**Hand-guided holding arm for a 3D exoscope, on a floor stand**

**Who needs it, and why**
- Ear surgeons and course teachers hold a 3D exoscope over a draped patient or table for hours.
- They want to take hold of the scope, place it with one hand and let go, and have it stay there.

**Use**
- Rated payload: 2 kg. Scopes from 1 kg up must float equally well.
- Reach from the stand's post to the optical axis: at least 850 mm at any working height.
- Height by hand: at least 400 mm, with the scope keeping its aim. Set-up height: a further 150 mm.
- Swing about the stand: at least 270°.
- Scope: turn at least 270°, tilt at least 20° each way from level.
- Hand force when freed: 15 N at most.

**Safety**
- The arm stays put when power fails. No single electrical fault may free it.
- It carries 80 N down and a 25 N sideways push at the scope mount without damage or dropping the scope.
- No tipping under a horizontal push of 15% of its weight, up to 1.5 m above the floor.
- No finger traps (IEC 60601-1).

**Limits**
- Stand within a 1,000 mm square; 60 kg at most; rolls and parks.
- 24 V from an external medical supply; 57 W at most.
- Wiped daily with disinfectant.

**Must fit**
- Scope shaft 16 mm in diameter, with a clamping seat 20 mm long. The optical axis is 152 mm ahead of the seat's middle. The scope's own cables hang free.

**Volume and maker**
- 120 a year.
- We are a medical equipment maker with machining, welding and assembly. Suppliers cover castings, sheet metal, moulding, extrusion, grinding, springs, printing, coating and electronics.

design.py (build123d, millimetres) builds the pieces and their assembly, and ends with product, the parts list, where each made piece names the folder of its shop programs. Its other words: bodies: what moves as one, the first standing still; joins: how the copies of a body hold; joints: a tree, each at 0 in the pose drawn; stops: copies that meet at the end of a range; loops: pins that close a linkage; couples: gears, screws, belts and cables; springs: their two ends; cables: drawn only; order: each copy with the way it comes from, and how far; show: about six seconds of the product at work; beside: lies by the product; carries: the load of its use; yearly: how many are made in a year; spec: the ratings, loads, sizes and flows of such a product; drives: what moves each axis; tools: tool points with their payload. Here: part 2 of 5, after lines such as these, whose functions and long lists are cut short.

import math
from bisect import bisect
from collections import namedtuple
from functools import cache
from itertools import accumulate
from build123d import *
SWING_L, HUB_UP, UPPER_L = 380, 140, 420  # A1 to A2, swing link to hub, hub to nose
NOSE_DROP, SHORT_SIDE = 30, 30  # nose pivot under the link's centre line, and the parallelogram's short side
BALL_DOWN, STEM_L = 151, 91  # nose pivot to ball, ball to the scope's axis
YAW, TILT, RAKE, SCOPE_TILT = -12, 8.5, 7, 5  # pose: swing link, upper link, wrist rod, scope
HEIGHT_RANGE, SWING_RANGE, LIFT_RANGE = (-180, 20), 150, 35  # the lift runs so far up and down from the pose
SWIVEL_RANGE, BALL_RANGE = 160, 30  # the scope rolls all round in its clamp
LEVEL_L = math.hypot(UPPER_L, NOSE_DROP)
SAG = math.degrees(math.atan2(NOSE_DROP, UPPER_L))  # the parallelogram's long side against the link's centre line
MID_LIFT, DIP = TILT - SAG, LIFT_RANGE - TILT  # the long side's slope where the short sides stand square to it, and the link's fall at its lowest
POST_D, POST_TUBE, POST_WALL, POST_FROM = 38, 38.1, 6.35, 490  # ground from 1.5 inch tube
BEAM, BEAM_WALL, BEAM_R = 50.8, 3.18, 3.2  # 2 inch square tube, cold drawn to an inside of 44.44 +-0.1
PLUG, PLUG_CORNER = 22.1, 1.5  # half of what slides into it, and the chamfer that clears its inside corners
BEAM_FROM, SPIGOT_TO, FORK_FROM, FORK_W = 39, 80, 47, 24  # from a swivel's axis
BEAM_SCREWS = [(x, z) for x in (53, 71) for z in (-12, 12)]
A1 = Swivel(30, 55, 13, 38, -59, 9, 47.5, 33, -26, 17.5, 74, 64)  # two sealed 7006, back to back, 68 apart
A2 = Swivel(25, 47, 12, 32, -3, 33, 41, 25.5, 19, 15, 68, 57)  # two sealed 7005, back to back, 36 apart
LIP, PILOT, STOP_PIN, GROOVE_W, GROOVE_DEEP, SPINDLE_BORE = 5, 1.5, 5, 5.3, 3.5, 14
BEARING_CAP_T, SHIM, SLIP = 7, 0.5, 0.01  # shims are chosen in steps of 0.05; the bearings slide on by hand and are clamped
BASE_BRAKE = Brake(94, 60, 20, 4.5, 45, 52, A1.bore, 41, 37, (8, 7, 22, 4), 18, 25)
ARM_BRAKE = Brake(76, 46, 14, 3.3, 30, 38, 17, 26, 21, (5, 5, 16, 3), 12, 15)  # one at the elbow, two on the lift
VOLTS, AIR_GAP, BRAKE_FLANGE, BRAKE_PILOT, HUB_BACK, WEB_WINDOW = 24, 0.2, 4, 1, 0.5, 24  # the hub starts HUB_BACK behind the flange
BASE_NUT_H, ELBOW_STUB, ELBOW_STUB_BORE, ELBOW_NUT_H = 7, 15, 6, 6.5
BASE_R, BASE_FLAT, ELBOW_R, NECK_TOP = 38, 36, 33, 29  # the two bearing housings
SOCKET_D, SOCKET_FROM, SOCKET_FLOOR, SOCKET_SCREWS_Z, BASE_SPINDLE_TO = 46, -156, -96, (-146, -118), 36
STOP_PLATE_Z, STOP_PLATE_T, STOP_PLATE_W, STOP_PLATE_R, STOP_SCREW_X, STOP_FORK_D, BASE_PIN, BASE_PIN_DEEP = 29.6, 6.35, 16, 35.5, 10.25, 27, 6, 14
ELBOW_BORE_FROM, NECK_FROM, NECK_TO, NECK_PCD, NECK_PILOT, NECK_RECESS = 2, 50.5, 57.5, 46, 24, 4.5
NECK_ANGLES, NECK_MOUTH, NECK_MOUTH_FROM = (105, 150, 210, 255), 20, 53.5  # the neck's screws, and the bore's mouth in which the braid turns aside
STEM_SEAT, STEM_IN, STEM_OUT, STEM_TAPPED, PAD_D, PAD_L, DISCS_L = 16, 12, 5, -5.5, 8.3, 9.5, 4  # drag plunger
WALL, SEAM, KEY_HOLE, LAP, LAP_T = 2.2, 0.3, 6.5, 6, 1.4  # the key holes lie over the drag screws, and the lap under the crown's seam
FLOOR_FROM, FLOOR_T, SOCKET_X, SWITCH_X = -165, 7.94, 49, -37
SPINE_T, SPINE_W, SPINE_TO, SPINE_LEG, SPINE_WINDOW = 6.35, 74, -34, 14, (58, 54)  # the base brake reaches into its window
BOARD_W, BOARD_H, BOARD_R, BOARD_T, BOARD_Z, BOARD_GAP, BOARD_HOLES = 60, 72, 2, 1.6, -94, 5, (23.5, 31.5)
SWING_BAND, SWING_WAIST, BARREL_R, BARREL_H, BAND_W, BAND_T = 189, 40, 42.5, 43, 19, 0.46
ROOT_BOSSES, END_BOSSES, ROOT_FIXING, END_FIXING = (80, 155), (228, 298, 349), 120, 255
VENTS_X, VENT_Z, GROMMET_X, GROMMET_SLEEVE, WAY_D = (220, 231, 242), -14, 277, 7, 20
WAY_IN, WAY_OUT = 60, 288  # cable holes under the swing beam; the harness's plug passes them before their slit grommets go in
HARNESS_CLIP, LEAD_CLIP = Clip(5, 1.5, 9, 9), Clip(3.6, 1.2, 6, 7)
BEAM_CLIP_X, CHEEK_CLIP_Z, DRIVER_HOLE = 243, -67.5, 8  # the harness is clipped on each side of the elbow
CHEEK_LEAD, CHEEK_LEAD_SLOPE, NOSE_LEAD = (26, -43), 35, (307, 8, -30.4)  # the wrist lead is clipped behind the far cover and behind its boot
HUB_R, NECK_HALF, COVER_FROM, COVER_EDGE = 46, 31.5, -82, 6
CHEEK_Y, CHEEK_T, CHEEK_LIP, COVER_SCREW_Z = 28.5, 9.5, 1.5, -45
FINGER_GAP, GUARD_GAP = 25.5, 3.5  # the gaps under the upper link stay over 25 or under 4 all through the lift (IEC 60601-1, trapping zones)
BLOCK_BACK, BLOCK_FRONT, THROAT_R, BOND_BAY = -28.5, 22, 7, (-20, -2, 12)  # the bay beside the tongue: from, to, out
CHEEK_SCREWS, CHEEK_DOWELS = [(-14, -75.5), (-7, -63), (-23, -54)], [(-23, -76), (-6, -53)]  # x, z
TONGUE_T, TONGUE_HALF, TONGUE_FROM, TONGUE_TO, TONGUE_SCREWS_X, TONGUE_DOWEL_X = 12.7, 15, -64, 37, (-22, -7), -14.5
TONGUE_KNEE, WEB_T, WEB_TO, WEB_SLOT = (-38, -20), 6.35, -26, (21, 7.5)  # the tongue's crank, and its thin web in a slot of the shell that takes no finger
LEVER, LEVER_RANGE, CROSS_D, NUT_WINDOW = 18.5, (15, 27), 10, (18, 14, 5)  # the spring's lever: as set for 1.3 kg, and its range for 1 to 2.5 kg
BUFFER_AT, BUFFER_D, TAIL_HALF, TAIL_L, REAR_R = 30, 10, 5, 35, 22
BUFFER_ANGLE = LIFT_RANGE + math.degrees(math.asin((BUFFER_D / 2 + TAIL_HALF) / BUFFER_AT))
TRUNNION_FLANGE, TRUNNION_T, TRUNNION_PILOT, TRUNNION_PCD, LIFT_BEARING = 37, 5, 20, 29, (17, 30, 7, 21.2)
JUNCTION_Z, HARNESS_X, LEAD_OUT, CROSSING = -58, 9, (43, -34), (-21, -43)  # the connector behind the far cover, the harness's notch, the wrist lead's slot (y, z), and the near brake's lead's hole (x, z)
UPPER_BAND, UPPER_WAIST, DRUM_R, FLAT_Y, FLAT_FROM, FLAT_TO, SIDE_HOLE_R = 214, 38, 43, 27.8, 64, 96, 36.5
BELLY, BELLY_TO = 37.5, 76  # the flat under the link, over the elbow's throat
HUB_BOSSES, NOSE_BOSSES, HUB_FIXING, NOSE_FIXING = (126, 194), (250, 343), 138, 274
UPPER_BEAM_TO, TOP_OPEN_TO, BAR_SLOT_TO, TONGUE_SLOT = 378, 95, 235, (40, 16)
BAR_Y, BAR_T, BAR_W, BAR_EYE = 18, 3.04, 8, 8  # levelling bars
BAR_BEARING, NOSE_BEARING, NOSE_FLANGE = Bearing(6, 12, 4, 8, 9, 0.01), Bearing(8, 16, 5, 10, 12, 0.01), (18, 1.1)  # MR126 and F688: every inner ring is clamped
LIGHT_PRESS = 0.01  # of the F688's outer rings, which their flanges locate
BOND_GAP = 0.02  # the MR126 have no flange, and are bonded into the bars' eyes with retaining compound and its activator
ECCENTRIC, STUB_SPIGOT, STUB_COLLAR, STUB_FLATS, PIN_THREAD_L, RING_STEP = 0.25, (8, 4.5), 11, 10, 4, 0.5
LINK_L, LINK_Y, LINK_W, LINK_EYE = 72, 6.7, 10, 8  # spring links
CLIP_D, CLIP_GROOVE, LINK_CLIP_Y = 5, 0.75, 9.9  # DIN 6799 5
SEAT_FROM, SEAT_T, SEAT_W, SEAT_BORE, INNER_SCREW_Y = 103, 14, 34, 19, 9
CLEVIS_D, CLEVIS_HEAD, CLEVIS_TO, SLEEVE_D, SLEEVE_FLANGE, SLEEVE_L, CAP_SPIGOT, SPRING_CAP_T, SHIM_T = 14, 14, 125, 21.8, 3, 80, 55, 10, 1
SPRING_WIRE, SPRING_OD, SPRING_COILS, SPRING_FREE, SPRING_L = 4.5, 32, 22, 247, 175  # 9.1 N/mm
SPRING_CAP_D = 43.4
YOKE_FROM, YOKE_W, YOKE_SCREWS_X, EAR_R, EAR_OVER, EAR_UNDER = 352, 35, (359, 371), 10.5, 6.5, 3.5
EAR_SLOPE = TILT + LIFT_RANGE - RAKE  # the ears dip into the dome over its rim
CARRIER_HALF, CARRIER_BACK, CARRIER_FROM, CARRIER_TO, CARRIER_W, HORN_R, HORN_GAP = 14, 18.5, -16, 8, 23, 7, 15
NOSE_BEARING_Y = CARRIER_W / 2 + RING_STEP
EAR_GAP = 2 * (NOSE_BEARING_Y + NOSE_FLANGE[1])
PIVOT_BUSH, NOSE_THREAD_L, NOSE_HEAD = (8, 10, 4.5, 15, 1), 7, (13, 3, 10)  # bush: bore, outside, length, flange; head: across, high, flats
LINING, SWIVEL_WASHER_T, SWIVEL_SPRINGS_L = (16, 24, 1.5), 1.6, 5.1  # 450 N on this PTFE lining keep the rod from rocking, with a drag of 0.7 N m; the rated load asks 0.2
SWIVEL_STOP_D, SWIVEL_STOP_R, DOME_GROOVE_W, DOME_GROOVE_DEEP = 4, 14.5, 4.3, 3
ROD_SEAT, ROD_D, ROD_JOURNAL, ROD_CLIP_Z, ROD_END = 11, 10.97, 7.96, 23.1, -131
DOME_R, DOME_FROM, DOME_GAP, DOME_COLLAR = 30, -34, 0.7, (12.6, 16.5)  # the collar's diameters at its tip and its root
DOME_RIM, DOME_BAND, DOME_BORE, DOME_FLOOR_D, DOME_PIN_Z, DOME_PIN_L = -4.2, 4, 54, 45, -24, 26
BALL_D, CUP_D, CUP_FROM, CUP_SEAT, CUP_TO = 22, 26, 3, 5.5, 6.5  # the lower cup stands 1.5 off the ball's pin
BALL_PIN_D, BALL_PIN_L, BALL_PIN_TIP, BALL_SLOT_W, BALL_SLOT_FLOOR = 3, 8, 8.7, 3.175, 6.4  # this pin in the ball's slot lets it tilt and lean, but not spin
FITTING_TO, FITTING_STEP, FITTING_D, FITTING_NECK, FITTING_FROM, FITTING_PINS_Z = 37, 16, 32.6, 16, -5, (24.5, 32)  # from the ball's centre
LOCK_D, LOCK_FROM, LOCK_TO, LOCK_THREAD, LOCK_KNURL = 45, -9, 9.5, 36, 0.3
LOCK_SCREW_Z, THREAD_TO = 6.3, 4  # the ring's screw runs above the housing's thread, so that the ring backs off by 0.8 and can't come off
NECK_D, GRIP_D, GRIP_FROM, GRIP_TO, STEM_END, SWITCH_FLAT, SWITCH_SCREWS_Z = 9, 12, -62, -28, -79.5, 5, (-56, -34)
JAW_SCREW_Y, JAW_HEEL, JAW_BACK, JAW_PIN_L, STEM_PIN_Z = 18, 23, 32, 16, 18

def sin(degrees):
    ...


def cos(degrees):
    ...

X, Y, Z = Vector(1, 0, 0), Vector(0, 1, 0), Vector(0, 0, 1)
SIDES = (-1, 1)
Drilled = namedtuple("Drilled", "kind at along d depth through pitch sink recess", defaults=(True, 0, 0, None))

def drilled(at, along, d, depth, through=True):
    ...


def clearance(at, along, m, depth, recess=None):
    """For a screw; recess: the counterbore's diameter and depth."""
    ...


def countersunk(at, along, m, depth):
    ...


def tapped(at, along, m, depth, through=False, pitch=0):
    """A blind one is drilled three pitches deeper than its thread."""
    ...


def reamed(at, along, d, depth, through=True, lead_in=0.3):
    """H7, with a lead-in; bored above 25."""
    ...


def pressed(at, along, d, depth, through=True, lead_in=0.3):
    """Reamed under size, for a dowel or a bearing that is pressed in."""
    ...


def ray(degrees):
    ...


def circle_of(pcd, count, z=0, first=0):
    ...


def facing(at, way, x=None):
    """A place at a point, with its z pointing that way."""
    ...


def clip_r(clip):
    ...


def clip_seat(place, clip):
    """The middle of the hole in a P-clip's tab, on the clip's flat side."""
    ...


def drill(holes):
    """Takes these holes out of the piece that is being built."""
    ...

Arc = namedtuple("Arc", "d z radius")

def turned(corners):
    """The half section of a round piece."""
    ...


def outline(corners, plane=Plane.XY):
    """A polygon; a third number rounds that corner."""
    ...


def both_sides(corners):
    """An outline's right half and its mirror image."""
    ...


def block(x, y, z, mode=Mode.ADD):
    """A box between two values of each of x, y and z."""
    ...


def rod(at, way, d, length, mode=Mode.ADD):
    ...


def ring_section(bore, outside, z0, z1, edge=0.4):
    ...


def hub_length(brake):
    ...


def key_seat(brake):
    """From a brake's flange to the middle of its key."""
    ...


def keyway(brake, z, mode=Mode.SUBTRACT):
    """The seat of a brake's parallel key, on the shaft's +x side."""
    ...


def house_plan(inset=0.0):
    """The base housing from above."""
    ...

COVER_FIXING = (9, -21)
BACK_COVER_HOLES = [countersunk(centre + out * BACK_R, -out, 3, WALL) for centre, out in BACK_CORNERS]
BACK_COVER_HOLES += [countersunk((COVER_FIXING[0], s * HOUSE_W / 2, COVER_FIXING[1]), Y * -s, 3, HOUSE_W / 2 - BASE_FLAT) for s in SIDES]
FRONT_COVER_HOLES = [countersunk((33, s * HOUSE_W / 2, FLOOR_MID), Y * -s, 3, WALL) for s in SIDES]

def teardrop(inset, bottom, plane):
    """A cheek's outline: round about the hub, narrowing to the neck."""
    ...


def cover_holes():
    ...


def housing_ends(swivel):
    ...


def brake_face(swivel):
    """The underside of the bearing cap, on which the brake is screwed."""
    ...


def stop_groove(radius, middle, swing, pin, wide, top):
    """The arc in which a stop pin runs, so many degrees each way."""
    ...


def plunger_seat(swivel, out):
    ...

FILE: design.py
def housing_holes(swivel, out, way):
    """The bearing seat, the cap's screws, the plunger's thread and the beam's screws."""
    bottom, top = housing_ends(swivel)
    seat = Drilled("ream", Z * bottom, Z, swivel.outside, top - LIP - bottom, False, sink=swivel.outside + 1)
    wall = swivel.pad_r + STEM_SEAT - swivel.outside / 2
    return [
        seat,
        *(tapped(p, Z, 4, 10.5) for p in circle_of(swivel.cap_pcd, 4, bottom, 45)),
        tapped(plunger_seat(swivel, out), -out, 14, wall + 1, True, 1),
        *(tapped((way * x, s * PLUG, z), Y * -s, 5, PLUG - FORK_W / 2 + 1.5, True) for s in SIDES for x, z in BEAM_SCREWS),
    ]


def spigot_plan(way, root):
    """The forked spigot that goes into the swing beam; the harness passes between its prongs."""
    prong = [(root, PLUG), (SPIGOT_TO - 2, PLUG), (SPIGOT_TO, PLUG - 1), (SPIGOT_TO, FORK_W / 2), (FORK_FROM, FORK_W / 2, 8.5)]
    return outline([(way * x, s * y, *r) for s in SIDES for x, y, *r in prong[::s]])


def spigot(way):
    with BuildPart() as fork:
        extrude(spigot_plan(way, BEAM_FROM), amount=PLUG, both=True)
        with BuildSketch(Plane.YZ) as section:
            Rectangle(2 * PLUG, 2 * PLUG)
            chamfer(section.vertices(), PLUG_CORNER)
        extrude(amount=way * SPIGOT_TO, mode=Mode.INTERSECT)
    return fork.part


SPINE_SCREWS = [(s * 14, z) for s in SIDES for z in (-42, -52)]
BASE_HOUSING_HOLES = housing_holes(A1, -X, 1)
BASE_HOUSING_HOLES += [tapped((BEAM_FROM, y, z), -X, 4, 8) for y, z in SPINE_SCREWS]
BASE_HOUSING_HOLES += [tapped((COVER_FIXING[0], s * BASE_FLAT, COVER_FIXING[1]), Y * -s, 3, 7) for s in SIDES]
BASE_PIN_HOLE = pressed((A1.stop_r, 0, housing_ends(A1)[1]), -Z, BASE_PIN, BASE_PIN_DEEP + 0.5, False)


def make_base_housing():
    bottom, top = housing_ends(A1)
    with BuildPart() as housing:
        with BuildSketch(Plane.XY.offset(bottom)) as plan:
            Circle(BASE_R)
            Rectangle(BEAM_FROM, 2 * PLUG, align=(Align.MIN, Align.CENTER))
            fillet([v for v in plan.vertices() if 0 < v.X < BEAM_FROM - 1 and abs(v.Y) > 1], 8.5)
            with Locations((BASE_R - A1.pad_r - STEM_SEAT, 0)):  # flats for the plunger and the back cover
                Rectangle(2 * BASE_R, 2 * BASE_FLAT, mode=Mode.INTERSECT)
        extrude(amount=top - bottom)
        add(spigot(1))
        rod((0, 0, bottom), Z, A1.lip_d, top - bottom, Mode.SUBTRACT)
        drill([*BASE_HOUSING_HOLES, BASE_PIN_HOLE])
    return housing.part


ELBOW_HOUSING_HOLES = housing_holes(A2, Y, -1)
NECK_RIM = 1.5


def make_elbow_housing():
    bottom, top = housing_ends(A2)
    with BuildPart() as housing:
        with BuildSketch(Plane.XY.offset(bottom)) as plan:
            Circle(ELBOW_R)
            Rectangle(BEAM_FROM, 2 * PLUG, align=(Align.MAX, Align.CENTER))
            fillet([v for v in plan.vertices() if 1 - BEAM_FROM < v.X < 0 and abs(v.Y) > 1], 8.5)
        extrude(amount=NECK_TOP - bottom)
        rod((0, 0, NECK_TOP), Z, 2 * ELBOW_R, top + NECK_RIM - NECK_TOP)
        block((-20, 20), (A2.pad_r + STEM_SEAT, ELBOW_R), (bottom, NECK_TOP), Mode.SUBTRACT)  # flat for the plunger
        add(spigot(-1))
        rod((0, 0, top), Z, 2 * ELBOW_R - 4, NECK_RIM, Mode.SUBTRACT)  # labyrinth with the spindle's flange
        rod((0, 0, bottom), Z, A2.lip_d, top - bottom, Mode.SUBTRACT)
        extrude(stop_groove(A2.stop_r, 180, SWING_RANGE, STOP_PIN, GROOVE_W, top), amount=-GROOVE_DEEP, mode=Mode.SUBTRACT)
        drill(ELBOW_HOUSING_HOLES)
    return housing.part


def spacer_section(swivel):
    return ring_section(swivel.outside - 6, swivel.outside - 0.1, swivel.lower + swivel.width, swivel.upper, 0.5)


def spacer_holes(swivel):
    return [drilled((swivel.outside / 2, 0, swivel.drag_z), -X, 15, 4.5)]


def spacer(swivel):
    """Holds the two outer rings apart; the drag plunger passes through it."""
    with BuildPart() as tube:
        revolve(turned(spacer_section(swivel)), Axis.Z)
        drill(spacer_holes(swivel))
    return tube.part


def make_base_spacer():
    return spacer(A1)


def make_elbow_spacer():
    return spacer(A2)


def inner_spacer_section(swivel):
    """Ground to one length with the outer spacer, so that the nut clamps the brake's hub hard and the bearings keep their own preload. The drag pad rubs on it."""
    return ring_section(swivel.bore + 0.05, 2 * swivel.pad_r, swivel.lower + swivel.width, swivel.upper, 0.5)


def make_base_inner_spacer():
    return round_piece(inner_spacer_section(A1))


def make_elbow_inner_spacer():
    return round_piece(inner_spacer_section(A2))


def sleeve_section(swivel, brake):
    """From the lower inner ring to the shim that sets the brake's air gap."""
    return ring_section(brake.shaft + 0.05, min(swivel.ring, brake.pilot) - 1, brake_face(swivel) + HUB_BACK + SHIM, swivel.lower, 0.3)


def make_base_sleeve():
    return round_piece(sleeve_section(A1, BASE_BRAKE))


def make_elbow_sleeve():
    return round_piece(sleeve_section(A2, ARM_BRAKE))


def cap_section(swivel, brake):
    """Clamps the outer rings through a shim, and centres the brake."""
    low, face, pilot, top = brake_face(swivel), housing_ends(swivel)[0], swivel.outside - 0.05, swivel.lower - SHIM
    return [(brake.pilot, low, 0.3), (swivel.cap_d, low, 0.5), (swivel.cap_d, face, 0.3), (pilot, face), (pilot, top, 0.3), (brake.pilot, top)]


def cap_holes(swivel, brake):
    low = brake_face(swivel)
    return [*(countersunk(p, Z, 4, BEARING_CAP_T) for p in circle_of(swivel.cap_pcd, 4, low, 45)), *(tapped(p, Z, 4, swivel.lower - SHIM - low, True) for p in circle_of(brake.pcd, 4, low))]


def make_base_cap():
    return round_piece(cap_section(A1, BASE_BRAKE), cap_holes(A1, BASE_BRAKE))


def make_elbow_cap():
    return round_piece(cap_section(A2, ARM_BRAKE), cap_holes(A2, ARM_BRAKE))


SOCKET_TO = brake_face(A1) + HUB_BACK - hub_length(BASE_BRAKE)
BASE_NUT_Z = A1.upper + A1.width
BASE_KEY_Z = brake_face(A1) - key_seat(BASE_BRAKE)
BASE_SPINDLE = [
    (POST_D + 0.05, SOCKET_FROM, 1), (SOCKET_D, SOCKET_FROM, 0.5), (SOCKET_D, SOCKET_TO, 0.5), (A1.bore - SLIP, SOCKET_TO),
    (A1.bore - SLIP, BASE_NUT_Z - 2.5), (A1.bore - 2.4, BASE_NUT_Z - 2.5), (A1.bore - 2.4, BASE_NUT_Z + 0.5), (A1.bore, BASE_NUT_Z + 0.5),  # M30 x 1.5 from here
    (A1.bore, STOP_PLATE_Z + 1, 1), (STOP_FORK_D, STOP_PLATE_Z + 1), (STOP_FORK_D, BASE_SPINDLE_TO, 0.5), (SPINDLE_BORE, BASE_SPINDLE_TO), (SPINDLE_BORE, SOCKET_FLOOR), (POST_D + 0.05, SOCKET_FLOOR),
]
STOP_PLATE_SCREWS = [X * s * STOP_SCREW_X for s in SIDES]
STOP_SLOT_W = STOP_PLATE_W + 0.3
SOCKET_HOLES = [clearance((0, s * SOCKET_D / 2, z), Y * -s, 6, 4.5) for s in SIDES for z in SOCKET_SCREWS_Z]
STOP_PLATE_THREADS = [tapped(p + Z * STOP_PLATE_Z, -Z, 3, 7) for p in STOP_PLATE_SCREWS]


def make_base_spindle():
    with BuildPart() as spindle:
        revolve(turned(BASE_SPINDLE), Axis.Z)
        keyway(BASE_BRAKE, BASE_KEY_Z)
        block((-A1.bore, A1.bore), (-STOP_SLOT_W / 2, STOP_SLOT_W / 2), (STOP_PLATE_Z, BASE_SPINDLE_TO), Mode.SUBTRACT)
        drill(SOCKET_HOLES + STOP_PLATE_THREADS)
    return spindle.part


STOP_PLATE_HOLES = [clearance(p + Z * STOP_PLATE_T, -Z, 3, STOP_PLATE_T) for p in STOP_PLATE_SCREWS]
STOP_ANGLE = SWING_RANGE + math.degrees(math.asin(BASE_PIN / 2 / A1.stop_r))


def make_stop_plate():
    """Its tail lies in the slot across the spindle; the housing's pin meets the edges of its sector."""
    half, rim = STOP_PLATE_W / 2, ray(STOP_ANGLE) * STOP_PLATE_R
    root = rim.X * half / rim.Y
    with BuildPart() as plate:
        with BuildSketch():
            with BuildLine():
                Polyline((rim.X, -rim.Y), (root, -half), (A1.bore / 2, -half), (A1.bore / 2, half), (root, half), (rim.X, rim.Y))
                ThreePointArc((rim.X, rim.Y), (-STOP_PLATE_R, 0), (rim.X, -rim.Y))
            make_face()
        extrude(amount=STOP_PLATE_T)
        drill(STOP_PLATE_HOLES)
    return plate.part


ELBOW_NUT_Z = brake_face(A2) + HUB_BACK - hub_length(ARM_BRAKE)
ELBOW_SPINDLE_FROM, ELBOW_STUB_TO = ELBOW_NUT_Z - ELBOW_NUT_H - 1.5, ELBOW_NUT_Z + 0.6
ELBOW_KEY_Z = brake_face(A2) - key_seat(ARM_BRAKE)
NECK_STEP = NECK_FROM + NECK_RIM
ELBOW_SPINDLE = [
    (ELBOW_STUB_BORE, ELBOW_SPINDLE_FROM), (ELBOW_STUB, ELBOW_SPINDLE_FROM, 0.6),
    (ELBOW_STUB, ELBOW_STUB_TO - 2), (ELBOW_STUB - 1.6, ELBOW_STUB_TO - 2), (ELBOW_STUB - 1.6, ELBOW_STUB_TO),  # M15 x 1 up to here
    (ARM_BRAKE.shaft - SLIP, ELBOW_STUB_TO, 0.5), (ARM_BRAKE.shaft - SLIP, A2.lower + 0.5), (A2.bore - SLIP, A2.lower + 0.5, 1.5),
    (A2.bore - SLIP, A2.upper + A2.width), (A2.ring - 1, A2.upper + A2.width), (A2.ring - 1, NECK_FROM), (2 * ELBOW_R - 5, NECK_FROM, 0.3), (2 * ELBOW_R - 5, NECK_STEP),
    (2 * ELBOW_R, NECK_STEP, 0.3), (2 * ELBOW_R, NECK_TO, 0.5), (NECK_PILOT - 0.05, NECK_TO), (NECK_PILOT - 0.05, NECK_TO + 2, 0.5),
    (NECK_MOUTH, NECK_TO + 2), (NECK_MOUTH, NECK_MOUTH_FROM), (SPINDLE_BORE, NECK_MOUTH_FROM), (SPINDLE_BORE, ELBOW_BORE_FROM), (ELBOW_STUB_BORE, ELBOW_BORE_FROM),
]
NECK_BOLTS = [ray(angle) * NECK_PCD / 2 for angle in NECK_ANGLES]
ELBOW_SPINDLE_HOLES = [countersunk(p + Z * NECK_FROM, Z, 5, NECK_TO - NECK_FROM) for p in NECK_BOLTS] + [pressed((-A2.stop_r, 0, NECK_FROM), Z, STOP_PIN, NECK_TO - NECK_FROM)]


def throat(x, hub_z=0):
    """A point of the elbow's floor, which falls away in front: at its lowest the upper link lies parallel to it, with room for a finger."""
    return x, hub_z - (BELLY + FINGER_GAP + x * sin(DIP)) / cos(DIP)


def make_elbow_spindle():
    """Its flange is the dark neck under the elbow."""
    with BuildPart() as spindle:
        revolve(turned(ELBOW_SPINDLE), Axis.Z)
        keyway(ARM_BRAKE, ELBOW_KEY_Z)
        extrude(outline([throat(BLOCK_FRONT, HUB_UP), throat(BARREL_R, HUB_UP), (BARREL_R, HUB_UP)], Plane.XZ), amount=ELBOW_R, both=True, mode=Mode.SUBTRACT)
        drill(ELBOW_SPINDLE_HOLES)
    return spindle.part


# z = 0 is the seat on the housing; M14 x 1 outside, M10 inside for the set screw
PLUNGER_STEM = [(8.5, -STEM_IN), (14, -STEM_IN, 1), (14, -2), (12.6, -2), (12.6, 0), (19, 0, 0.3), (19, STEM_OUT, 0.5), (10, STEM_OUT), (10, STEM_TAPPED), (8.5, STEM_TAPPED)]
STEM_FLATS = 17
PAD_TO = PAD_L - STEM_SEAT


def make_plunger_stem():
    with BuildPart() as stem:
        revolve(turned(PLUNGER_STEM), Axis.Z)
        for s in SIDES:
            block((-10, 10), (s * STEM_FLATS / 2, s * 10), (0, STEM_OUT), Mode.SUBTRACT)
    return stem.part


PAD = [(0, -1), (PAD_D, -1), (PAD_D, PAD_L), (4, PAD_L), (4, PAD_L + DISCS_L - 1, 0.3), (0, PAD_L + DISCS_L - 1)]
PAD_HOLLOW = A1.pad_r + 0.2


def make_plunger_pad():
    """Its hollow face lies on the inner spacer; the tail guides the disc springs."""
    with BuildPart() as pad:
        revolve(turned(PAD), Axis.Z)
        rod((0, -10, -PAD_HOLLOW), Y, 2 * PAD_HOLLOW, 20, Mode.SUBTRACT)
    return pad.part


# ================================================================ inside the base housing
FLOOR_TO = FLOOR_FROM + FLOOR_T
FLOOR_SCREWS = [(BEAM_FROM + SPINE_T / 2, s * (SPINE_W - SPINE_LEG) / 2) for s in SIDES]
BOARD_SCREWS = [(a * BOARD_HOLES[0], BOARD_Z + b * BOARD_HOLES[1]) for a in SIDES for b in SIDES]
SPINE_HOLES = [clearance((BEAM_FROM + SPINE_T, y, z), -X, 4, SPINE_T) for y, z in SPINE_SCREWS]
SPINE_HOLES += [tapped((BEAM_FROM + SPINE_T, y, z), -X, 3, SPINE_T, True) for y, z in BOARD_SCREWS]
SPINE_HOLES += [tapped((x, y, FLOOR_TO), Z, 3, 9) for x, y in FLOOR_SCREWS]


def make_spine():
    """Carries the board, and the floor plate on its two legs."""
    half, leg = SPINE_W / 2, SPINE_W / 2 - SPINE_LEG
    with BuildPart() as spine:
        extrude(outline(both_sides([(leg, FLOOR_TO + 24, 5), (leg, FLOOR_TO), (half, FLOOR_TO), (half, SPINE_TO, 5)]), Plane.YZ.offset(BEAM_FROM)), amount=SPINE_T)
        with BuildSketch(Plane.YZ.offset(BEAM_FROM)):
            with Locations((0, brake_face(A1) + 1.5)):
                RectangleRounded(*SPINE_WINDOW, 3, align=(Align.CENTER, Align.MAX))
        extrude(amount=SPINE_T, mode=Mode.SUBTRACT)
        drill(SPINE_HOLES)
    return spine.part


FLOOR_INSET = WALL + 0.1
FLOOR_HOLES = [countersunk((x, y, FLOOR_FROM), Z, 3, FLOOR_T) for x, y in FLOOR_SCREWS] + [tapped((SOCKET_X, 0, FLOOR_FROM), Z, 16, FLOOR_T, True, 1)]
FLOOR_HOLES += [tapped(h.at + h.along * FLOOR_INSET, h.along, 3, 7) for h in BACK_COVER_HOLES[:2] + FRONT_COVER_HOLES]
ROCKER, ROCKER_PANEL = (12.9, 19.2), 2  # the power switch's cut-out, and the panel that its clips grip


def make_floor_plate():
    with BuildPart() as plate:
        extrude(outline(house_plan(FLOOR_INSET), Plane.XY.offset(FLOOR_FROM)), amount=FLOOR_T)
        rod((0, 0, FLOOR_FROM), Z, POST_D + 1, FLOOR_T, Mode.SUBTRACT)
        with BuildSketch(Plane.XY.offset(FLOOR_FROM)):
            with Locations((SWITCH_X, 0)):
                Rectangle(*ROCKER)
        extrude(amount=FLOOR_T, mode=Mode.SUBTRACT)
        with BuildSketch(Plane.XY.offset(FLOOR_FROM + ROCKER_PANEL)):
            with Locations((SWITCH_X, 0)):
                RectangleRounded(ROCKER[0] + 6, ROCKER[1] + 8, 3.5)
        extrude(amount=FLOOR_T, mode=Mode.SUBTRACT)
        drill(FLOOR_HOLES)
    return plate.part


def make_board():
    with BuildPart() as board:
        with BuildSketch():
            RectangleRounded(BOARD_W, BOARD_H, BOARD_R)
            with GridLocations(2 * BOARD_HOLES[0], 2 * BOARD_HOLES[1], 2, 2):
                Circle(1.6, mode=Mode.SUBTRACT)
        extrude(amount=BOARD_T)
    return board.part


# ================================================================ beams
def square_tube(start, end):
    with BuildSketch(Plane.YZ.offset(start)) as section:
        RectangleRounded(BEAM, BEAM, BEAM_R)
        Rectangle(BEAM - 2 * BEAM_WALL, BEAM - 2 * BEAM_WALL, mode=Mode.SUBTRACT)
    extrude(section.sketch, amount=end - start)


SWING_BEAM_SCREWS = [clearance((x, s * BEAM / 2, z), Y * -s, 5, BEAM_WALL) for end in (0, 1) for s in SIDES for u, z in BEAM_SCREWS for x in [SWING_L - u if end else u]]
BOND_X = 265
CABLE_WAYS = [drilled((x, 0, s * BEAM / 2), Z * -s, WAY_D, BEAM_WALL) for x, s in ((WAY_IN, -1), (WAY_OUT, -1), (GROMMET_X - 2, 1))]
SWING_BEAM_HOLES = SWING_BEAM_SCREWS + CABLE_WAYS
SWING_BEAM_HOLES += [tapped((x, 0, -BEAM / 2), Z, 3, BEAM_WALL, True) for x in (ROOT_FIXING, END_FIXING, BOND_X)]
BEAM_CLIP = facing((BEAM_CLIP_X, 0, BEAM_WALL - BEAM / 2 + clip_r(HARNESS_CLIP)), Z, -Y)
SWING_BEAM_HOLES += [tapped((BEAM_CLIP_X, -HARNESS_CLIP.reach, -BEAM / 2), Z, 3, BEAM_WALL, True), drilled((BEAM_CLIP_X, -HARNESS_CLIP.reach, BEAM / 2), -Z, DRIVER_HOLE, BEAM_WALL)]


def make_swing_beam():
    with BuildPart() as beam:
        square_tube(BEAM_FROM, SWING_L - BEAM_FROM)
        drill(SWING_BEAM_HOLES)
    return beam.part


TRUNNION_SCREWS = circle_of(TRUNNION_PCD, 4, first=45)
SEAT_X = SEAT_FROM + SEAT_T / 2
TRUNNION_HOLES = [clearance((p.X, s * BEAM / 2, p.Y), Y * -s, 4, BEAM_WALL) for s in SIDES for p in TRUNNION_SCREWS]
SEAT_HOLES = [clearance((SEAT_X, a * INNER_SCREW_Y, s * BEAM / 2), Z * -s, 5, BEAM_WALL) for s in SIDES for a in SIDES]
YOKE_HOLES = [clearance((x, a * INNER_SCREW_Y, s * BEAM / 2), Z * -s, 4, BEAM_WALL) for s in SIDES for a in SIDES for x in YOKE_SCREWS_X]
UPPER_BOND = tapped((58, -13, -BEAM / 2), Z, 3, BEAM_WALL, True)
UPPER_BEAM_HOLES = TRUNNION_HOLES + SEAT_HOLES + YOKE_HOLES + [reamed((0, s * BEAM / 2, 0), Y * -s, TRUNNION_PILOT, BEAM_WALL) for s in SIDES]
UPPER_BEAM_HOLES += [tapped((x, 0, -BEAM / 2), Z, 3, BEAM_WALL, True) for x in (HUB_FIXING, NOSE_FIXING)] + [UPPER_BOND]


def upper_beam_side():
    """The side walls end round the hub in two tails that meet the buffers."""
    past = BEAM / 2 + 2
    with BuildSketch(Plane.XZ) as side:
        Circle(REAR_R)
        with Locations(Rot(0, 0, -SAG)):
            RectangleRounded(2 * TAIL_L, 2 * TAIL_HALF, 2)
        add(outline([(0, 16), (0, 0), (REAR_R - 1, 0), (REAR_R - 1, -past), (UPPER_BEAM_TO, -past), (UPPER_BEAM_TO, past), (50, past), (28, 16, 10)]))
        fillet([v for v in side.vertices() if abs(math.hypot(v.X, v.Y) - REAR_R) < 0.01], 5)
    return side.sketch


def upper_beam_opening():
    """The top is open for the spring links and the levelling bars."""
    inner = BEAM / 2 - BEAM_WALL
    half = [(20, -inner, 2.5), (BAR_SLOT_TO, -inner, 2.5), (BAR_SLOT_TO, -SEAT_W / 2, 2.5), (TOP_OPEN_TO, -SEAT_W / 2, 3)]
    return outline([*half, *((x, -y, r) for x, y, r in reversed(half))], Plane.XY.offset(inner))


def tongue_slot():
    reach, half = TONGUE_SLOT[0], TONGUE_SLOT[1] / 2
    return outline([(8, -half, 5), (reach, -half, 5), (reach, half, 5), (8, half, 5)], Plane.XY.offset(-BEAM / 2))


def make_upper_beam():
    with BuildPart() as beam:
        square_tube(-TAIL_L - 1, UPPER_BEAM_TO)
        extrude(upper_beam_side(), amount=BEAM, both=True, mode=Mode.INTERSECT)
        extrude(upper_beam_opening(), amount=BEAM_WALL, dir=Z, mode=Mode.SUBTRACT)
        extrude(tongue_slot(), amount=BEAM_WALL + 1, dir=Z, mode=Mode.SUBTRACT)
        drill(UPPER_BEAM_HOLES)
    return beam.part


# ================================================================ elbow
BLOCK_FROM, BLOCK_TO, TONGUE_GROOVE = NECK_TO - HUB_UP, -DRUM_R - GUARD_GAP, TONGUE_T + 0.05
TONGUE_SCREWS = [clearance((x, 0, BLOCK_FROM), Z, 6, TONGUE_FROM - BLOCK_FROM, (10.5, 9)) for x in TONGUE_SCREWS_X]
BRAID_HOLE = drilled((-5, 8.5, TONGUE_FROM), -Z, 4, TONGUE_FROM - BLOCK_FROM)
ELBOW_BLOCK_HOLES = TONGUE_SCREWS + [tapped(p + Z * BLOCK_FROM, Z, 5, 10.5) for p in NECK_BOLTS] + [BRAID_HOLE, pressed((TONGUE_DOWEL_X, 0, TONGUE_FROM), -Z, 4, 6, False)]
ELBOW_BLOCK_HOLES += [tapped((x, s * CHEEK_Y, z), Y * -s, 5, 12) for s in SIDES for x, z in CHEEK_SCREWS]
ELBOW_BLOCK_HOLES += [reamed((x, s * CHEEK_Y, z), Y * -s, 5, 8, False) for s in SIDES for x, z in CHEEK_DOWELS]


def bond_bay():
    start, end, out = BOND_BAY
    return outline([(x, y, 3.5) for x, y in ((start, 0), (end, 0), (end, out), (start, out))], Plane.XY.offset(TONGUE_FROM))


def make_elbow_block():
    """Its rear stands close under the link's drum and shuts the elbow; its front is the floor of the open throat."""
    with BuildPart() as base:
        extrude(outline([(BLOCK_BACK, BLOCK_FROM), (BLOCK_FRONT, BLOCK_FROM), throat(BLOCK_FRONT), (*throat(0), THROAT_R), (0, BLOCK_TO), (BLOCK_BACK, BLOCK_TO)], Plane.XZ), amount=CHEEK_Y, both=True)
        block((BLOCK_BACK, BLOCK_FRONT), (-TONGUE_GROOVE / 2, TONGUE_GROOVE / 2), (TONGUE_FROM, BLOCK_TO), Mode.SUBTRACT)
        extrude(bond_bay(), amount=BLOCK_TO - TONGUE_FROM, dir=Z, mode=Mode.SUBTRACT)
        rod((0, 0, BLOCK_FROM), Z, NECK_PILOT, NECK_RECESS, Mode.SUBTRACT)
        drill(ELBOW_BLOCK_HOLES)
    return base.part


TONGUE_BONDS = [tapped((x, TONGUE_T / 2, z), -Y, 3, TONGUE_T, True) for x, z in ((TONGUE_DOWEL_X, BLOCK_TO - 4), (0, -14))]
TONGUE_HOLES = [tapped((x, 0, TONGUE_FROM), Z, 6, 12) for x in TONGUE_SCREWS_X] + [reamed((TONGUE_DOWEL_X, 0, TONGUE_FROM), Z, 4, 7, False)]
TONGUE_HOLES += [drilled((0, 0, TONGUE_TO), -Z, 5.2, TONGUE_TO - NUT_WINDOW[2]), *TONGUE_BONDS]

def make_tongue():
    """Stands in the block's groove, reaches up into the beam and guides the crosspiece above the hub's axis."""
    low, high = TONGUE_KNEE
    with BuildPart() as tongue:
        with BuildSketch(Plane.XZ):
            add(outline([(BLOCK_BACK, low, 8), (BLOCK_BACK, TONGUE_FROM), (0, TONGUE_FROM), (0, low, 8), *both_sides([(TONGUE_HALF, high, 12), (TONGUE_HALF, TONGUE_TO, 9)])]))
            with Locations((0, sum(LEVER_RANGE) / 2)):
                SlotOverall(LEVER_RANGE[1] - LEVER_RANGE[0] + CROSS_D + 0.06, CROSS_D + 0.06, rotation=90, mode=Mode.SUBTRACT)
            with Locations((0, NUT_WINDOW[2] - NUT_WINDOW[1] / 2)):
                RectangleRounded(*NUT_WINDOW[:2], 3.5, mode=Mode.SUBTRACT)
        extrude(amount=TONGUE_T / 2, both=True)
        for s in SIDES:
            block((BLOCK_BACK, TONGUE_HALF), (s * WEB_T / 2, s * TONGUE_T), (BLOCK_TO, WEB_TO), Mode.SUBTRACT)
        drill(TONGUE_HOLES)
    return tongue.part


# a cheek lies flat: x along the arm, y up, z = 0 on its inner face; the far one is the near one's mirror image
CHEEK_INSET = WALL + 0.3
BUFFERS = [ray(180 + MID_LIFT - s * BUFFER_ANGLE) * BUFFER_AT for s in SIDES]
STUB_SEAT = ray(90 + MID_LIFT) * (SHORT_SIDE - ECCENTRIC)
CHEEK_CLIPS = [
    (facing((HARNESS_X, CHEEK_Y + CHEEK_T + clip_r(HARNESS_CLIP), CHEEK_CLIP_Z), Y, X), HARNESS_CLIP),
    (facing((CHEEK_LEAD[0], CHEEK_Y + CHEEK_T + clip_r(LEAD_CLIP), CHEEK_LEAD[1]), Y, (sin(CHEEK_LEAD_SLOPE), 0, -cos(CHEEK_LEAD_SLOPE))), LEAD_CLIP),
]
CHEEK_HOLES = [Drilled("ream", Z * CHEEK_T, -Z, LIFT_BEARING[1] - 0.02, CHEEK_T - CHEEK_LIP, False, sink=LIFT_BEARING[1] + 1)]
CHEEK_HOLES += [countersunk((*p, CHEEK_T), -Z, 5, CHEEK_T) for p in CHEEK_SCREWS] + [pressed((*p, CHEEK_T), -Z, 5, CHEEK_T) for p in CHEEK_DOWELS]
CHEEK_HOLES += [countersunk(STUB_SEAT + Z * CHEEK_T, -Z, 4, CHEEK_T), reamed(STUB_SEAT, Z, STUB_SPIGOT[0], STUB_SPIGOT[1] + 0.5, False)]
CHEEK_HOLES += [pressed(p + Z * CHEEK_T, -Z, 6, CHEEK_T) for p in BUFFERS] + [drilled((*CROSSING, CHEEK_T), -Z, 7, CHEEK_T)]
CHEEK_HOLES += [tapped(p, -Z, 4, CHEEK_T, True) for p in circle_of(ARM_BRAKE.pcd, 4, CHEEK_T)]
CHEEK_HOLES += [tapped((p.X, p.Z, CHEEK_T / 2), (h.along.X, h.along.Z, 0), 3, 7) for h in cover_holes() for p in [h.at + h.along * CHEEK_INSET]]
WIRING_HOLES = [tapped((-p.X, p.Z, CHEEK_T), -Z, 3, 6) for p in (Z * JUNCTION_Z, *(clip_seat(*clip) for clip in CHEEK_CLIPS))]


def make_near_cheek():
    with BuildPart() as cheek:
        extrude(teardrop(CHEEK_INSET, COVER_FROM, Plane.XY), amount=CHEEK_T)
        rod((0, 0, 0), Z, LIFT_BEARING[1] - 4, CHEEK_T, Mode.SUBTRACT)
        drill(CHEEK_HOLES)
    return cheek.part


def make_far_cheek():
    """It also carries the connector and two cable clips."""
    with BuildPart() as cheek:
        mirror(make_near_cheek(), Plane.YZ)
        drill(WIRING_HOLES)
    return cheek.part


# a trunnion's z is the distance from the beam's middle
TRUNNION_FACE = BEAM / 2 - BEAM_WALL
JOURNAL_FROM = CHEEK_Y + CHEEK_LIP
JOURNAL_TO = JOURNAL_FROM + LIFT_BEARING[2]
LIFT_FACE = CHEEK_Y + CHEEK_T
LIFT_KEY_Z = LIFT_FACE + key_seat(ARM_BRAKE)
LIFT_HUB_TO = LIFT_FACE - HUB_BACK + hub_length(ARM_BRAKE)
# a shim inside each bearing takes up the tube's width, and one outside it sets the brake's air gap; the end screw clamps them with the hub
JOURNAL_D, TRUNNION_SHOULDER, TRUNNION_TO = LIFT_BEARING[0] - SLIP, JOURNAL_FROM - SHIM, LIFT_HUB_TO - 0.3
TRUNNION = [
    (0, TRUNNION_FACE - TRUNNION_T), (TRUNNION_FLANGE, TRUNNION_FACE - TRUNNION_T, 0.5), (TRUNNION_FLANGE, TRUNNION_FACE, 0.3), (TRUNNION_PILOT - 0.03, TRUNNION_FACE),
    (TRUNNION_PILOT - 0.03, TRUNNION_SHOULDER, 0.3), (JOURNAL_D, TRUNNION_SHOULDER), (JOURNAL_D, TRUNNION_TO, 0.6), (0, TRUNNION_TO),
]
TRUNNION_THREADS = [tapped(p + Z * TRUNNION_FACE, -Z, 4, TRUNNION_T, True) for p in TRUNNION_SCREWS]
TRUNNION_END_HOLE = tapped((0, 0, TRUNNION_TO), -Z, 6, 12.5)


def make_brake_trunnion():
    with BuildPart() as stub:
        revolve(turned(TRUNNION), Axis.Z)
        keyway(ARM_BRAKE, LIFT_KEY_Z)
        drill([*TRUNNION_THREADS, TRUNNION_END_HOLE])
    return stub.part


END_WASHER_D, END_WASHER_T = 24, 5
END_WASHER = [(0, 0), (END_WASHER_D, 0), (END_WASHER_D, END_WASHER_T, 0.5), (0, END_WASHER_T)]
END_WASHER_HOLE = countersunk((0, 0, END_WASHER_T), -Z, 6, END_WASHER_T)


def round_piece(section, holes=()):
    with BuildPart() as piece:
        revolve(turned(section), Axis.Z)
        if holes:
            drill(holes)
    return piece.part


def make_end_washer():
    return round_piece(END_WASHER, [END_WASHER_HOLE])


def clip_end(d, at, groove=CLIP_D):
    """A pin's end from an E-clip's groove outward."""
    return [(d, at), (groove, at), (groove, at + CLIP_GROOVE), (d, at + CLIP_GROOVE), (d, at + CLIP_GROOVE + 1.4, 0.3), (0, at + CLIP_GROOVE + 1.4)]


def both_ends(half):
    return [*((d, -z, *c) for d, z, *c in reversed(half)), *half]


def nut_end(z):
    """A journal's M5 end, for the nut that clamps an inner ring whose face is at z."""
    return [(LEVEL_JOURNAL, z - 0.9, 0.3), (3.8, z - 0.9), (3.8, z + 0.4), (5, z + 0.4), (5, z + PIN_THREAD_L, 0.5), (0, z + PIN_THREAD_L)]


def spanner_flats(across_flats, z0, z1):
    for s in SIDES:
        block((-10, 10), (s * across_flats / 2, s * 10), (z0, z1), Mode.SUBTRACT)


LEVEL_JOURNAL, BAR_OUT = BAR_BEARING.bore - SLIP, BAR_Y + BAR_BEARING.width
STUB_SHOULDER, STUB_NUT_Z = CHEEK_Y - BAR_OUT, CHEEK_Y - BAR_Y
LEVEL_STUB = [(0, 0), (STUB_COLLAR, 0), (STUB_COLLAR, STUB_SHOULDER - RING_STEP, 0.3), (BAR_BEARING.ring, STUB_SHOULDER - RING_STEP), (BAR_BEARING.ring, STUB_SHOULDER), (LEVEL_JOURNAL, STUB_SHOULDER), *nut_end(STUB_NUT_Z)]
STUB_ECCENTRIC = [(0, -STUB_SPIGOT[1]), (STUB_SPIGOT[0] - SLIP, -STUB_SPIGOT[1], 0.4), (STUB_SPIGOT[0] - SLIP, 0), (0, 0)]
STUB_THREAD = tapped((ECCENTRIC, 0, -STUB_SPIGOT[1]), Z, 4, 6.5)
LEVEL_PIN = both_ends(nut_end(BAR_OUT))
CLEVIS_PIN = both_ends(clip_end(7.95, LINK_CLIP_Y))
CROSSPIECE = both_ends([(CROSS_D, LINK_Y - 0.1, 0.2), (7.95, LINK_Y - 0.1), *clip_end(7.95, LINK_CLIP_Y)])
CROSSPIECE_HOLES = [tapped((CROSS_D / 2, 0, 0), -X, 5, CROSS_D, True)]


def make_level_stub():
    """A screw draws its collar tight on the cheek at z = 0. The far stub is first turned on its eccentric spigot until its bar pulls with 40 N against the near one, which takes the clearance out of all six bearings of the parallelogram."""
    with BuildPart() as stub:
        revolve(turned(LEVEL_STUB), Axis.Z)
        spanner_flats(STUB_FLATS, 0, STUB_SHOULDER)
        with Locations((ECCENTRIC, 0, 0)):
            add(round_piece(STUB_ECCENTRIC))
        drill([STUB_THREAD])
    return stub.part


def make_level_pin():
    """Its two nuts clamp both inner rings, the carrier's horns and the spacer between them into one."""
    return round_piece(LEVEL_PIN)


def make_clevis_pin():
    return round_piece(CLEVIS_PIN)


def make_crosspiece():
    return round_piece(CROSSPIECE, CROSSPIECE_HOLES)


# ================================================================ spring balance and parallelogram
BAR_EYES = [reamed((x, 0, BAR_T), -Z, BAR_BEARING.outside + BOND_GAP, BAR_T) for x in (0, LEVEL_L)]
LINK_EYES = [reamed((x, 0, BAR_T), -Z, 8, BAR_T) for x in (0, LINK_L)]


def bar_plan(length, wide, eye):
    with BuildSketch() as plan:
        with Locations((0, 0), (length, 0)):
            Circle(eye)
        Rectangle(length, wide, align=(Align.MIN, Align.CENTER))
        fillet([v for v in plan.vertices() if abs(abs(v.Y) - wide / 2) < 0.01], 6)
    return plan.sketch


def eye_bar(length, wide, eye, holes):
    with BuildPart() as bar:
        extrude(bar_plan(length, wide, eye), amount=BAR_T)
        drill(holes)
    return bar.part


def make_level_bar():
    return eye_bar(LEVEL_L, BAR_W, BAR_EYE, BAR_EYES)


def make_spring_link():
    return eye_bar(LINK_L, LINK_W, LINK_EYE, LINK_EYES)


SEAT_THREADS = [tapped((SEAT_X, a * INNER_SCREW_Y, s * PLUG), Z * -s, 5, 8) for s in SIDES for a in SIDES]
SEAT_BORE_HOLE = reamed((SEAT_FROM + SEAT_T, 0, 0), -X, SEAT_BORE, SEAT_T, lead_in=0.5)


def make_spring_seat():
    with BuildPart() as seat:
        block((SEAT_FROM, SEAT_FROM + SEAT_T), (-SEAT_W / 2, SEAT_W / 2), (-PLUG, PLUG))
        chamfer(seat.edges().filter_by(Axis.X), 1)
        drill([SEAT_BORE_HOLE, *SEAT_THREADS])
    return seat.part


SLEEVE_BORE = CLEVIS_D + 0.1
# z = 0 is the spring's seat
GUIDE_SLEEVE = [
    (SLEEVE_BORE, -SLEEVE_FLANGE - SEAT_T, 0.5), (SEAT_BORE - 0.05, -SLEEVE_FLANGE - SEAT_T, 0.5), (SEAT_BORE - 0.05, -SLEEVE_FLANGE), (SPRING_OD + 1, -SLEEVE_FLANGE, 0.3),
    (SPRING_OD + 1, 0, 0.3), (SLEEVE_D, 0), (SLEEVE_D, SLEEVE_L, 2), (SLEEVE_BORE, SLEEVE_L),
]


def make_guide_sleeve():
    return round_piece(GUIDE_SLEEVE)


SPRING_CAP = [(8.2, -CAP_SPIGOT), (SLEEVE_D, -CAP_SPIGOT, 2), (SLEEVE_D, 0), (SPRING_CAP_D, 0, 0.5), (SPRING_CAP_D, SPRING_CAP_T, 0.5), (8.2, SPRING_CAP_T)]


def make_spring_cap():
    """Slides between the beam's top and bottom; its flats pass the levelling bars."""
    with BuildPart() as cap:
        revolve(turned(SPRING_CAP), Axis.Z)
        for s in SIDES:
            block((-PLUG, PLUG), (s * SEAT_W / 2, s * BEAM), (0, SPRING_CAP_T), Mode.SUBTRACT)
    return cap.part


def make_spring():
    return round_piece([(SPRING_OD - 2 * SPRING_WIRE, 0), (SPRING_OD, 0), (SPRING_OD, SPRING_L), (SPRING_OD - 2 * SPRING_WIRE, SPRING_L)])


CLEVIS_SECTION = [(0, -LINK_EYE - 1), (18, -LINK_EYE - 1, 3), (18, CLEVIS_HEAD, 0.5), (CLEVIS_D, CLEVIS_HEAD), (CLEVIS_D, CLEVIS_TO, 1), (0, CLEVIS_TO)]
CLEVIS_THREAD = tapped((0, 0, CLEVIS_TO), -Z, 8, 18)
CLEVIS_EYE = reamed((0, LINK_Y - 0.1, 0), -Y, 8, 2 * LINK_Y)


def make_clevis():
    """The spring rod's eye; its shank runs greased in the guide sleeve."""
    with BuildPart() as clevis:
        revolve(turned(CLEVIS_SECTION), Axis.Z)
        for s in SIDES:
            block((-10, 10), (s * (LINK_Y - 0.1), s * 10), (-LINK_EYE - 1, CLEVIS_HEAD), Mode.SUBTRACT)
        drill([CLEVIS_THREAD, CLEVIS_EYE])
    return clevis.part


NOSE_YOKE_HOLES = [tapped((x, a * INNER_SCREW_Y, s * PLUG), Z * -s, 4, 8) for s in SIDES for a in SIDES for x in YOKE_SCREWS_X]
NOSE_YOKE_HOLES += [reamed((UPPER_L, -YOKE_W / 2, -NOSE_DROP), Y, NOSE_BEARING.outside - LIGHT_PRESS, YOKE_W), drilled((YOKE_FROM, 0, 0), X, 20, 48)]  # the wide hole passes the spring rod and its box spanner
YOKE_SLOT_FROM = UPPER_L - 34


def ear_gap():
    return outline([(x, y, 7) for x, y in ((YOKE_SLOT_FROM, -EAR_GAP / 2), (UPPER_L + 25, -EAR_GAP / 2), (UPPER_L + 25, EAR_GAP / 2), (YOKE_SLOT_FROM, EAR_GAP / 2))])


def make_nose_yoke():
    """Plugs the beam's end and reaches down into the nose with two ears."""
    with BuildPart() as yoke:
        with BuildSketch(Plane.XZ) as side:
            pivot, back, up = Vector(UPPER_L, -NOSE_DROP), ray(180 - EAR_SLOPE), ray(90 - EAR_SLOPE)
            top, low = pivot + up * EAR_OVER, pivot - up * EAR_UNDER
            arch, front = low + back * (DOME_R + 1), UPPER_BEAM_TO + 4
            add(outline([(YOKE_FROM, -PLUG, 1.5), (front + 2, -PLUG, 3), (arch.X, arch.Y, 7), (low.X, low.Y), (top.X, top.Y), (front, top.Y + (top.X - front) * sin(EAR_SLOPE) / cos(EAR_SLOPE), 8.5), (front, PLUG, 3), (YOKE_FROM, PLUG, 1.5)]))
            with Locations(pivot):
                Circle(EAR_R)
            fillet([side.vertices().sort_by_distance(edge + back * EAR_R)[0] for edge in (low, top)], 7)
        extrude(amount=YOKE_W / 2, both=True)
        extrude(ear_gap(), amount=50, both=True, mode=Mode.SUBTRACT)
        drill(NOSE_YOKE_HOLES)
    return yoke.part


# ================================================================ wrist
HORN = Vector(sin(RAKE - MID_LIFT), 0, cos(RAKE - MID_LIFT)) * SHORT_SIDE
CARRIER_HOLES = [reamed((0, 0, CARRIER_FROM), Z, PIVOT_BUSH[1], CARRIER_TO - CARRIER_FROM), reamed(HORN - Y * BAR_Y, Y, BAR_BEARING.bore, 2 * BAR_Y, lead_in=0.1)]
CARRIER_HOLES += [tapped((0, s * NOSE_BEARING_Y, 0), Y * -s, 5, NOSE_THREAD_L + 0.7, True) for s in SIDES] + [pressed((-SWIVEL_STOP_R, 0, CARRIER_FROM), Z, SWIVEL_STOP_D, 10.5, False)]


def horn_flank(s):
    """Where the carrier's side runs into the round of the horn."""
    toward = Vector(s * CARRIER_HALF - HORN.X, CARRIER_TO + 2 - HORN.Z)
    touch = ray(math.degrees(math.atan2(toward.Y, toward.X) + s * math.acos(HORN_R / toward.length))) * HORN_R
    return HORN.X + touch.X, HORN.Z + touch.Y


def make_carrier():  # kept level by the bars
    with BuildPart() as carrier:
        with BuildSketch(Plane.XZ):
            add(outline([(-CARRIER_BACK, CARRIER_FROM, 1), (CARRIER_HALF, CARRIER_FROM, 1), (CARRIER_HALF, CARRIER_TO + 2), horn_flank(1), horn_flank(-1), (-CARRIER_HALF, CARRIER_TO + 2), (-CARRIER_BACK, -2)]))
            with Locations((HORN.X, HORN.Z)):
                Circle(HORN_R)
        extrude(amount=CARRIER_W / 2, both=True)
        rod(HORN - Y * BAR_Y, Y, BAR_BEARING.ring, 2 * BAR_Y)
        rod(-Y * NOSE_BEARING_Y, Y, NOSE_BEARING.ring, 2 * NOSE_BEARING_Y)
        block((-20, 20), (-HORN_GAP / 2, HORN_GAP / 2), (CARRIER_TO, 50), Mode.SUBTRACT)
        drill(CARRIER_HOLES)
    return carrier.part


NOSE_JOURNAL, NOSE_HEAD_FROM = NOSE_BEARING.bore - SLIP, NOSE_BEARING.width + RING_STEP
NOSE_PIN = [
    (0, -NOSE_THREAD_L), (5, -NOSE_THREAD_L, 0.5), (5, -1), (3.8, -1), (3.8, 0.3), (NOSE_JOURNAL, 0.3, 0.3), (NOSE_JOURNAL, NOSE_BEARING.width), (NOSE_BEARING.ring, NOSE_BEARING.width),
    (NOSE_BEARING.ring, NOSE_HEAD_FROM), (NOSE_HEAD[0], NOSE_HEAD_FROM), (NOSE_HEAD[0], NOSE_HEAD_FROM + NOSE_HEAD[1], 0.4), (0, NOSE_HEAD_FROM + NOSE_HEAD[1]),
]


def make_nose_pin():  # M5; its head clamps the inner ring on the carrier's boss at z = 0
    with BuildPart() as pin:
        revolve(turned(NOSE_PIN), Axis.Z)
        spanner_flats(NOSE_HEAD[2], NOSE_HEAD_FROM, NOSE_HEAD_FROM + NOSE_HEAD[1])
    return pin.part


DOME_FLOOR = CARRIER_FROM - LINING[2]
ROD_STEP, SWIVEL_WASHER_Z = DOME_FLOOR - 0.5, CARRIER_TO + PIVOT_BUSH[4]
WRIST_ROD = [(0, ROD_END), (ROD_D, ROD_END, 0.5), (ROD_D, ROD_STEP), (ROD_JOURNAL, ROD_STEP), (ROD_JOURNAL, CARRIER_TO + 0.5, 0.4), (4.5, CARRIER_TO + 0.5), (4.5, CARRIER_TO + 2.5), (6, CARRIER_TO + 2.5), *clip_end(6, ROD_CLIP_Z, 4)]  # M6 at the top, and a clip that keeps its nut on


def cross_pins(d, z=0):
    """The holes of the two crossed pins, either of which carries the ball's housing on the rod."""
    return [drilled(out * d / 2 + Z * (z + pin_z), -out, 3, d) for out, pin_z in zip((Y, -X), FITTING_PINS_Z)]


WRIST_ROD_HOLES = [drilled((ROD_D / 2, 0, DOME_PIN_Z), -X, 3, ROD_D), *cross_pins(ROD_D, -BALL_DOWN)]


def make_wrist_rod():
    return round_piece(WRIST_ROD, WRIST_ROD_HOLES)


def dome_d(z):
    return 2 * math.sqrt(DOME_R**2 - z * z)


DOME_BAND_D = dome_d(DOME_RIM - DOME_BAND)
DOME = [
    (ROD_SEAT, DOME_FROM), (DOME_COLLAR[0], DOME_FROM), (DOME_COLLAR[1], -dome_d(DOME_COLLAR[1] / 2) / 2), Arc(DOME_BAND_D, DOME_RIM - DOME_BAND, -DOME_R), (DOME_BAND_D, DOME_RIM, 0.4),
    (DOME_BORE, DOME_RIM, 0.3), (DOME_BORE, DOME_RIM - DOME_BAND - 1), (DOME_FLOOR_D, DOME_FLOOR), (ROD_SEAT, DOME_FLOOR),
]
DOME_HOLES = [drilled((s * dome_d(DOME_PIN_Z + 2) / 2, 0, DOME_PIN_Z), X * -s, 3, dome_d(DOME_PIN_Z + 2) / 2 - ROD_SEAT / 2 + 0.5) for s in SIDES]


def make_dome():
    """A bowl on the rod, centred on the nose pivot, that closes the nose's opening all through the lift, to less than a finger's gap. The swivel's lining presses on its floor."""
    with BuildPart() as dome:
        revolve(turned(DOME), Axis.Z)
        extrude(stop_groove(SWIVEL_STOP_R, 180, SWIVEL_RANGE, SWIVEL_STOP_D, DOME_GROOVE_W, DOME_FLOOR), amount=-DOME_GROOVE_DEEP, mode=Mode.SUBTRACT)
        drill(DOME_HOLES)
    return dome.part


SPRING_ROOF, PLATE_STOP = CUP_TO + 4, CUP_TO + 1.25  # the pressure plate meets its stop after a quarter turn of the lock ring
FITTING_SECTION = [
    (CUP_D + 0.1, FITTING_FROM, 0.5), (LOCK_THREAD, FITTING_FROM, 1), (LOCK_THREAD, THREAD_TO), (FITTING_D, THREAD_TO),  # M36 x 1, greased
    (FITTING_D, FITTING_STEP, 1.5), (FITTING_NECK, FITTING_STEP), (FITTING_NECK, FITTING_TO, 1),
    (0, FITTING_TO), (0, BALL_D / 2 + 1), (14, BALL_D / 2 + 1), (14, SPRING_ROOF), (CUP_D - 1.8, SPRING_ROOF), (CUP_D - 1.8, PLATE_STOP), (CUP_D + 0.1, PLATE_STOP),
]
FITTING_SOCKET = Drilled("ream", Z * FITTING_TO, -Z, ROD_SEAT, FITTING_TO - ROD_END - BALL_DOWN, False, sink=ROD_SEAT + 0.6)
FITTING_HOLES = [*cross_pins(FITTING_NECK), pressed((-LOCK_THREAD / 2, 0, 0), X, BALL_PIN_D, (LOCK_THREAD - CUP_D) / 2 + 0.1)]


def make_ball_housing():
    return round_piece(FITTING_SECTION, [FITTING_SOCKET, *FITTING_HOLES])


def mouth_d(z):
    """The lock ring's mouth, on which the stem's neck stops."""
    return 2 * (-z * math.tan(math.radians(BALL_RANGE)) + NECK_D / 2 / cos(BALL_RANGE))


LOCK_RELIEF = 2 - CUP_TO
LOCK_RING = [
    (mouth_d(LOCK_FROM), LOCK_FROM), (LOCK_D, LOCK_FROM, 1), (LOCK_D, LOCK_TO, 0.5), (LOCK_THREAD, LOCK_TO), (LOCK_THREAD, LOCK_RELIEF),
    (LOCK_THREAD + 0.4, LOCK_RELIEF), (LOCK_THREAD + 0.4, -CUP_TO), (mouth_d(LOCK_FROM), -CUP_TO),
]
LOCK_RING_HOLES = [tapped((0, LOCK_D / 2, LOCK_SCREW_Z), -Y, 3, (LOCK_D - LOCK_THREAD) / 2 + 0.5, True)]


def make_lock_ring():
    """Knurled. It sets the ball's friction: 0.45 N m backed off to its stop, 1 N m as drawn, which holds the scope at full tilt, and a lock of 4 and more half a turn further up. The hand on the scope holds against it through the ball's pin."""
    return round_piece(LOCK_RING, LOCK_RING_HOLES)


def ball_d(z):
    return 2 * math.sqrt((BALL_D / 2) ** 2 - z * z)


CUP = [(CUP_D, CUP_FROM), (CUP_D, CUP_TO, 0.4), (ball_d(CUP_SEAT), CUP_TO), (ball_d(CUP_SEAT), CUP_SEAT), Arc(ball_d(CUP_FROM), CUP_FROM, BALL_D / 2)]


def make_ball_cup():
    return round_piece(CUP)


NECK_Z = -math.sqrt(BALL_D**2 - NECK_D**2) / 2
STEM_SPIGOT = NECK_D - 0.03
BALL_STEM = [
    (0, STEM_END), (STEM_SPIGOT, STEM_END, 0.5), (STEM_SPIGOT, GRIP_FROM - 4), (GRIP_D, GRIP_FROM), (GRIP_D, GRIP_TO), (NECK_D, GRIP_TO + 4), (NECK_D, NECK_Z),
    Arc(BALL_D, 0, -BALL_D / 2), Arc(ball_d(10.5), 10.5, -BALL_D / 2), (0, 10.5),
]
BALL_STEM_HOLES = [tapped((-SWITCH_FLAT, 0, z), X, 2.5, 5) for z in SWITCH_SCREWS_Z] + [drilled((0, -NECK_D / 2, STEM_PIN_Z - STEM_L), Y, 3, NECK_D)]
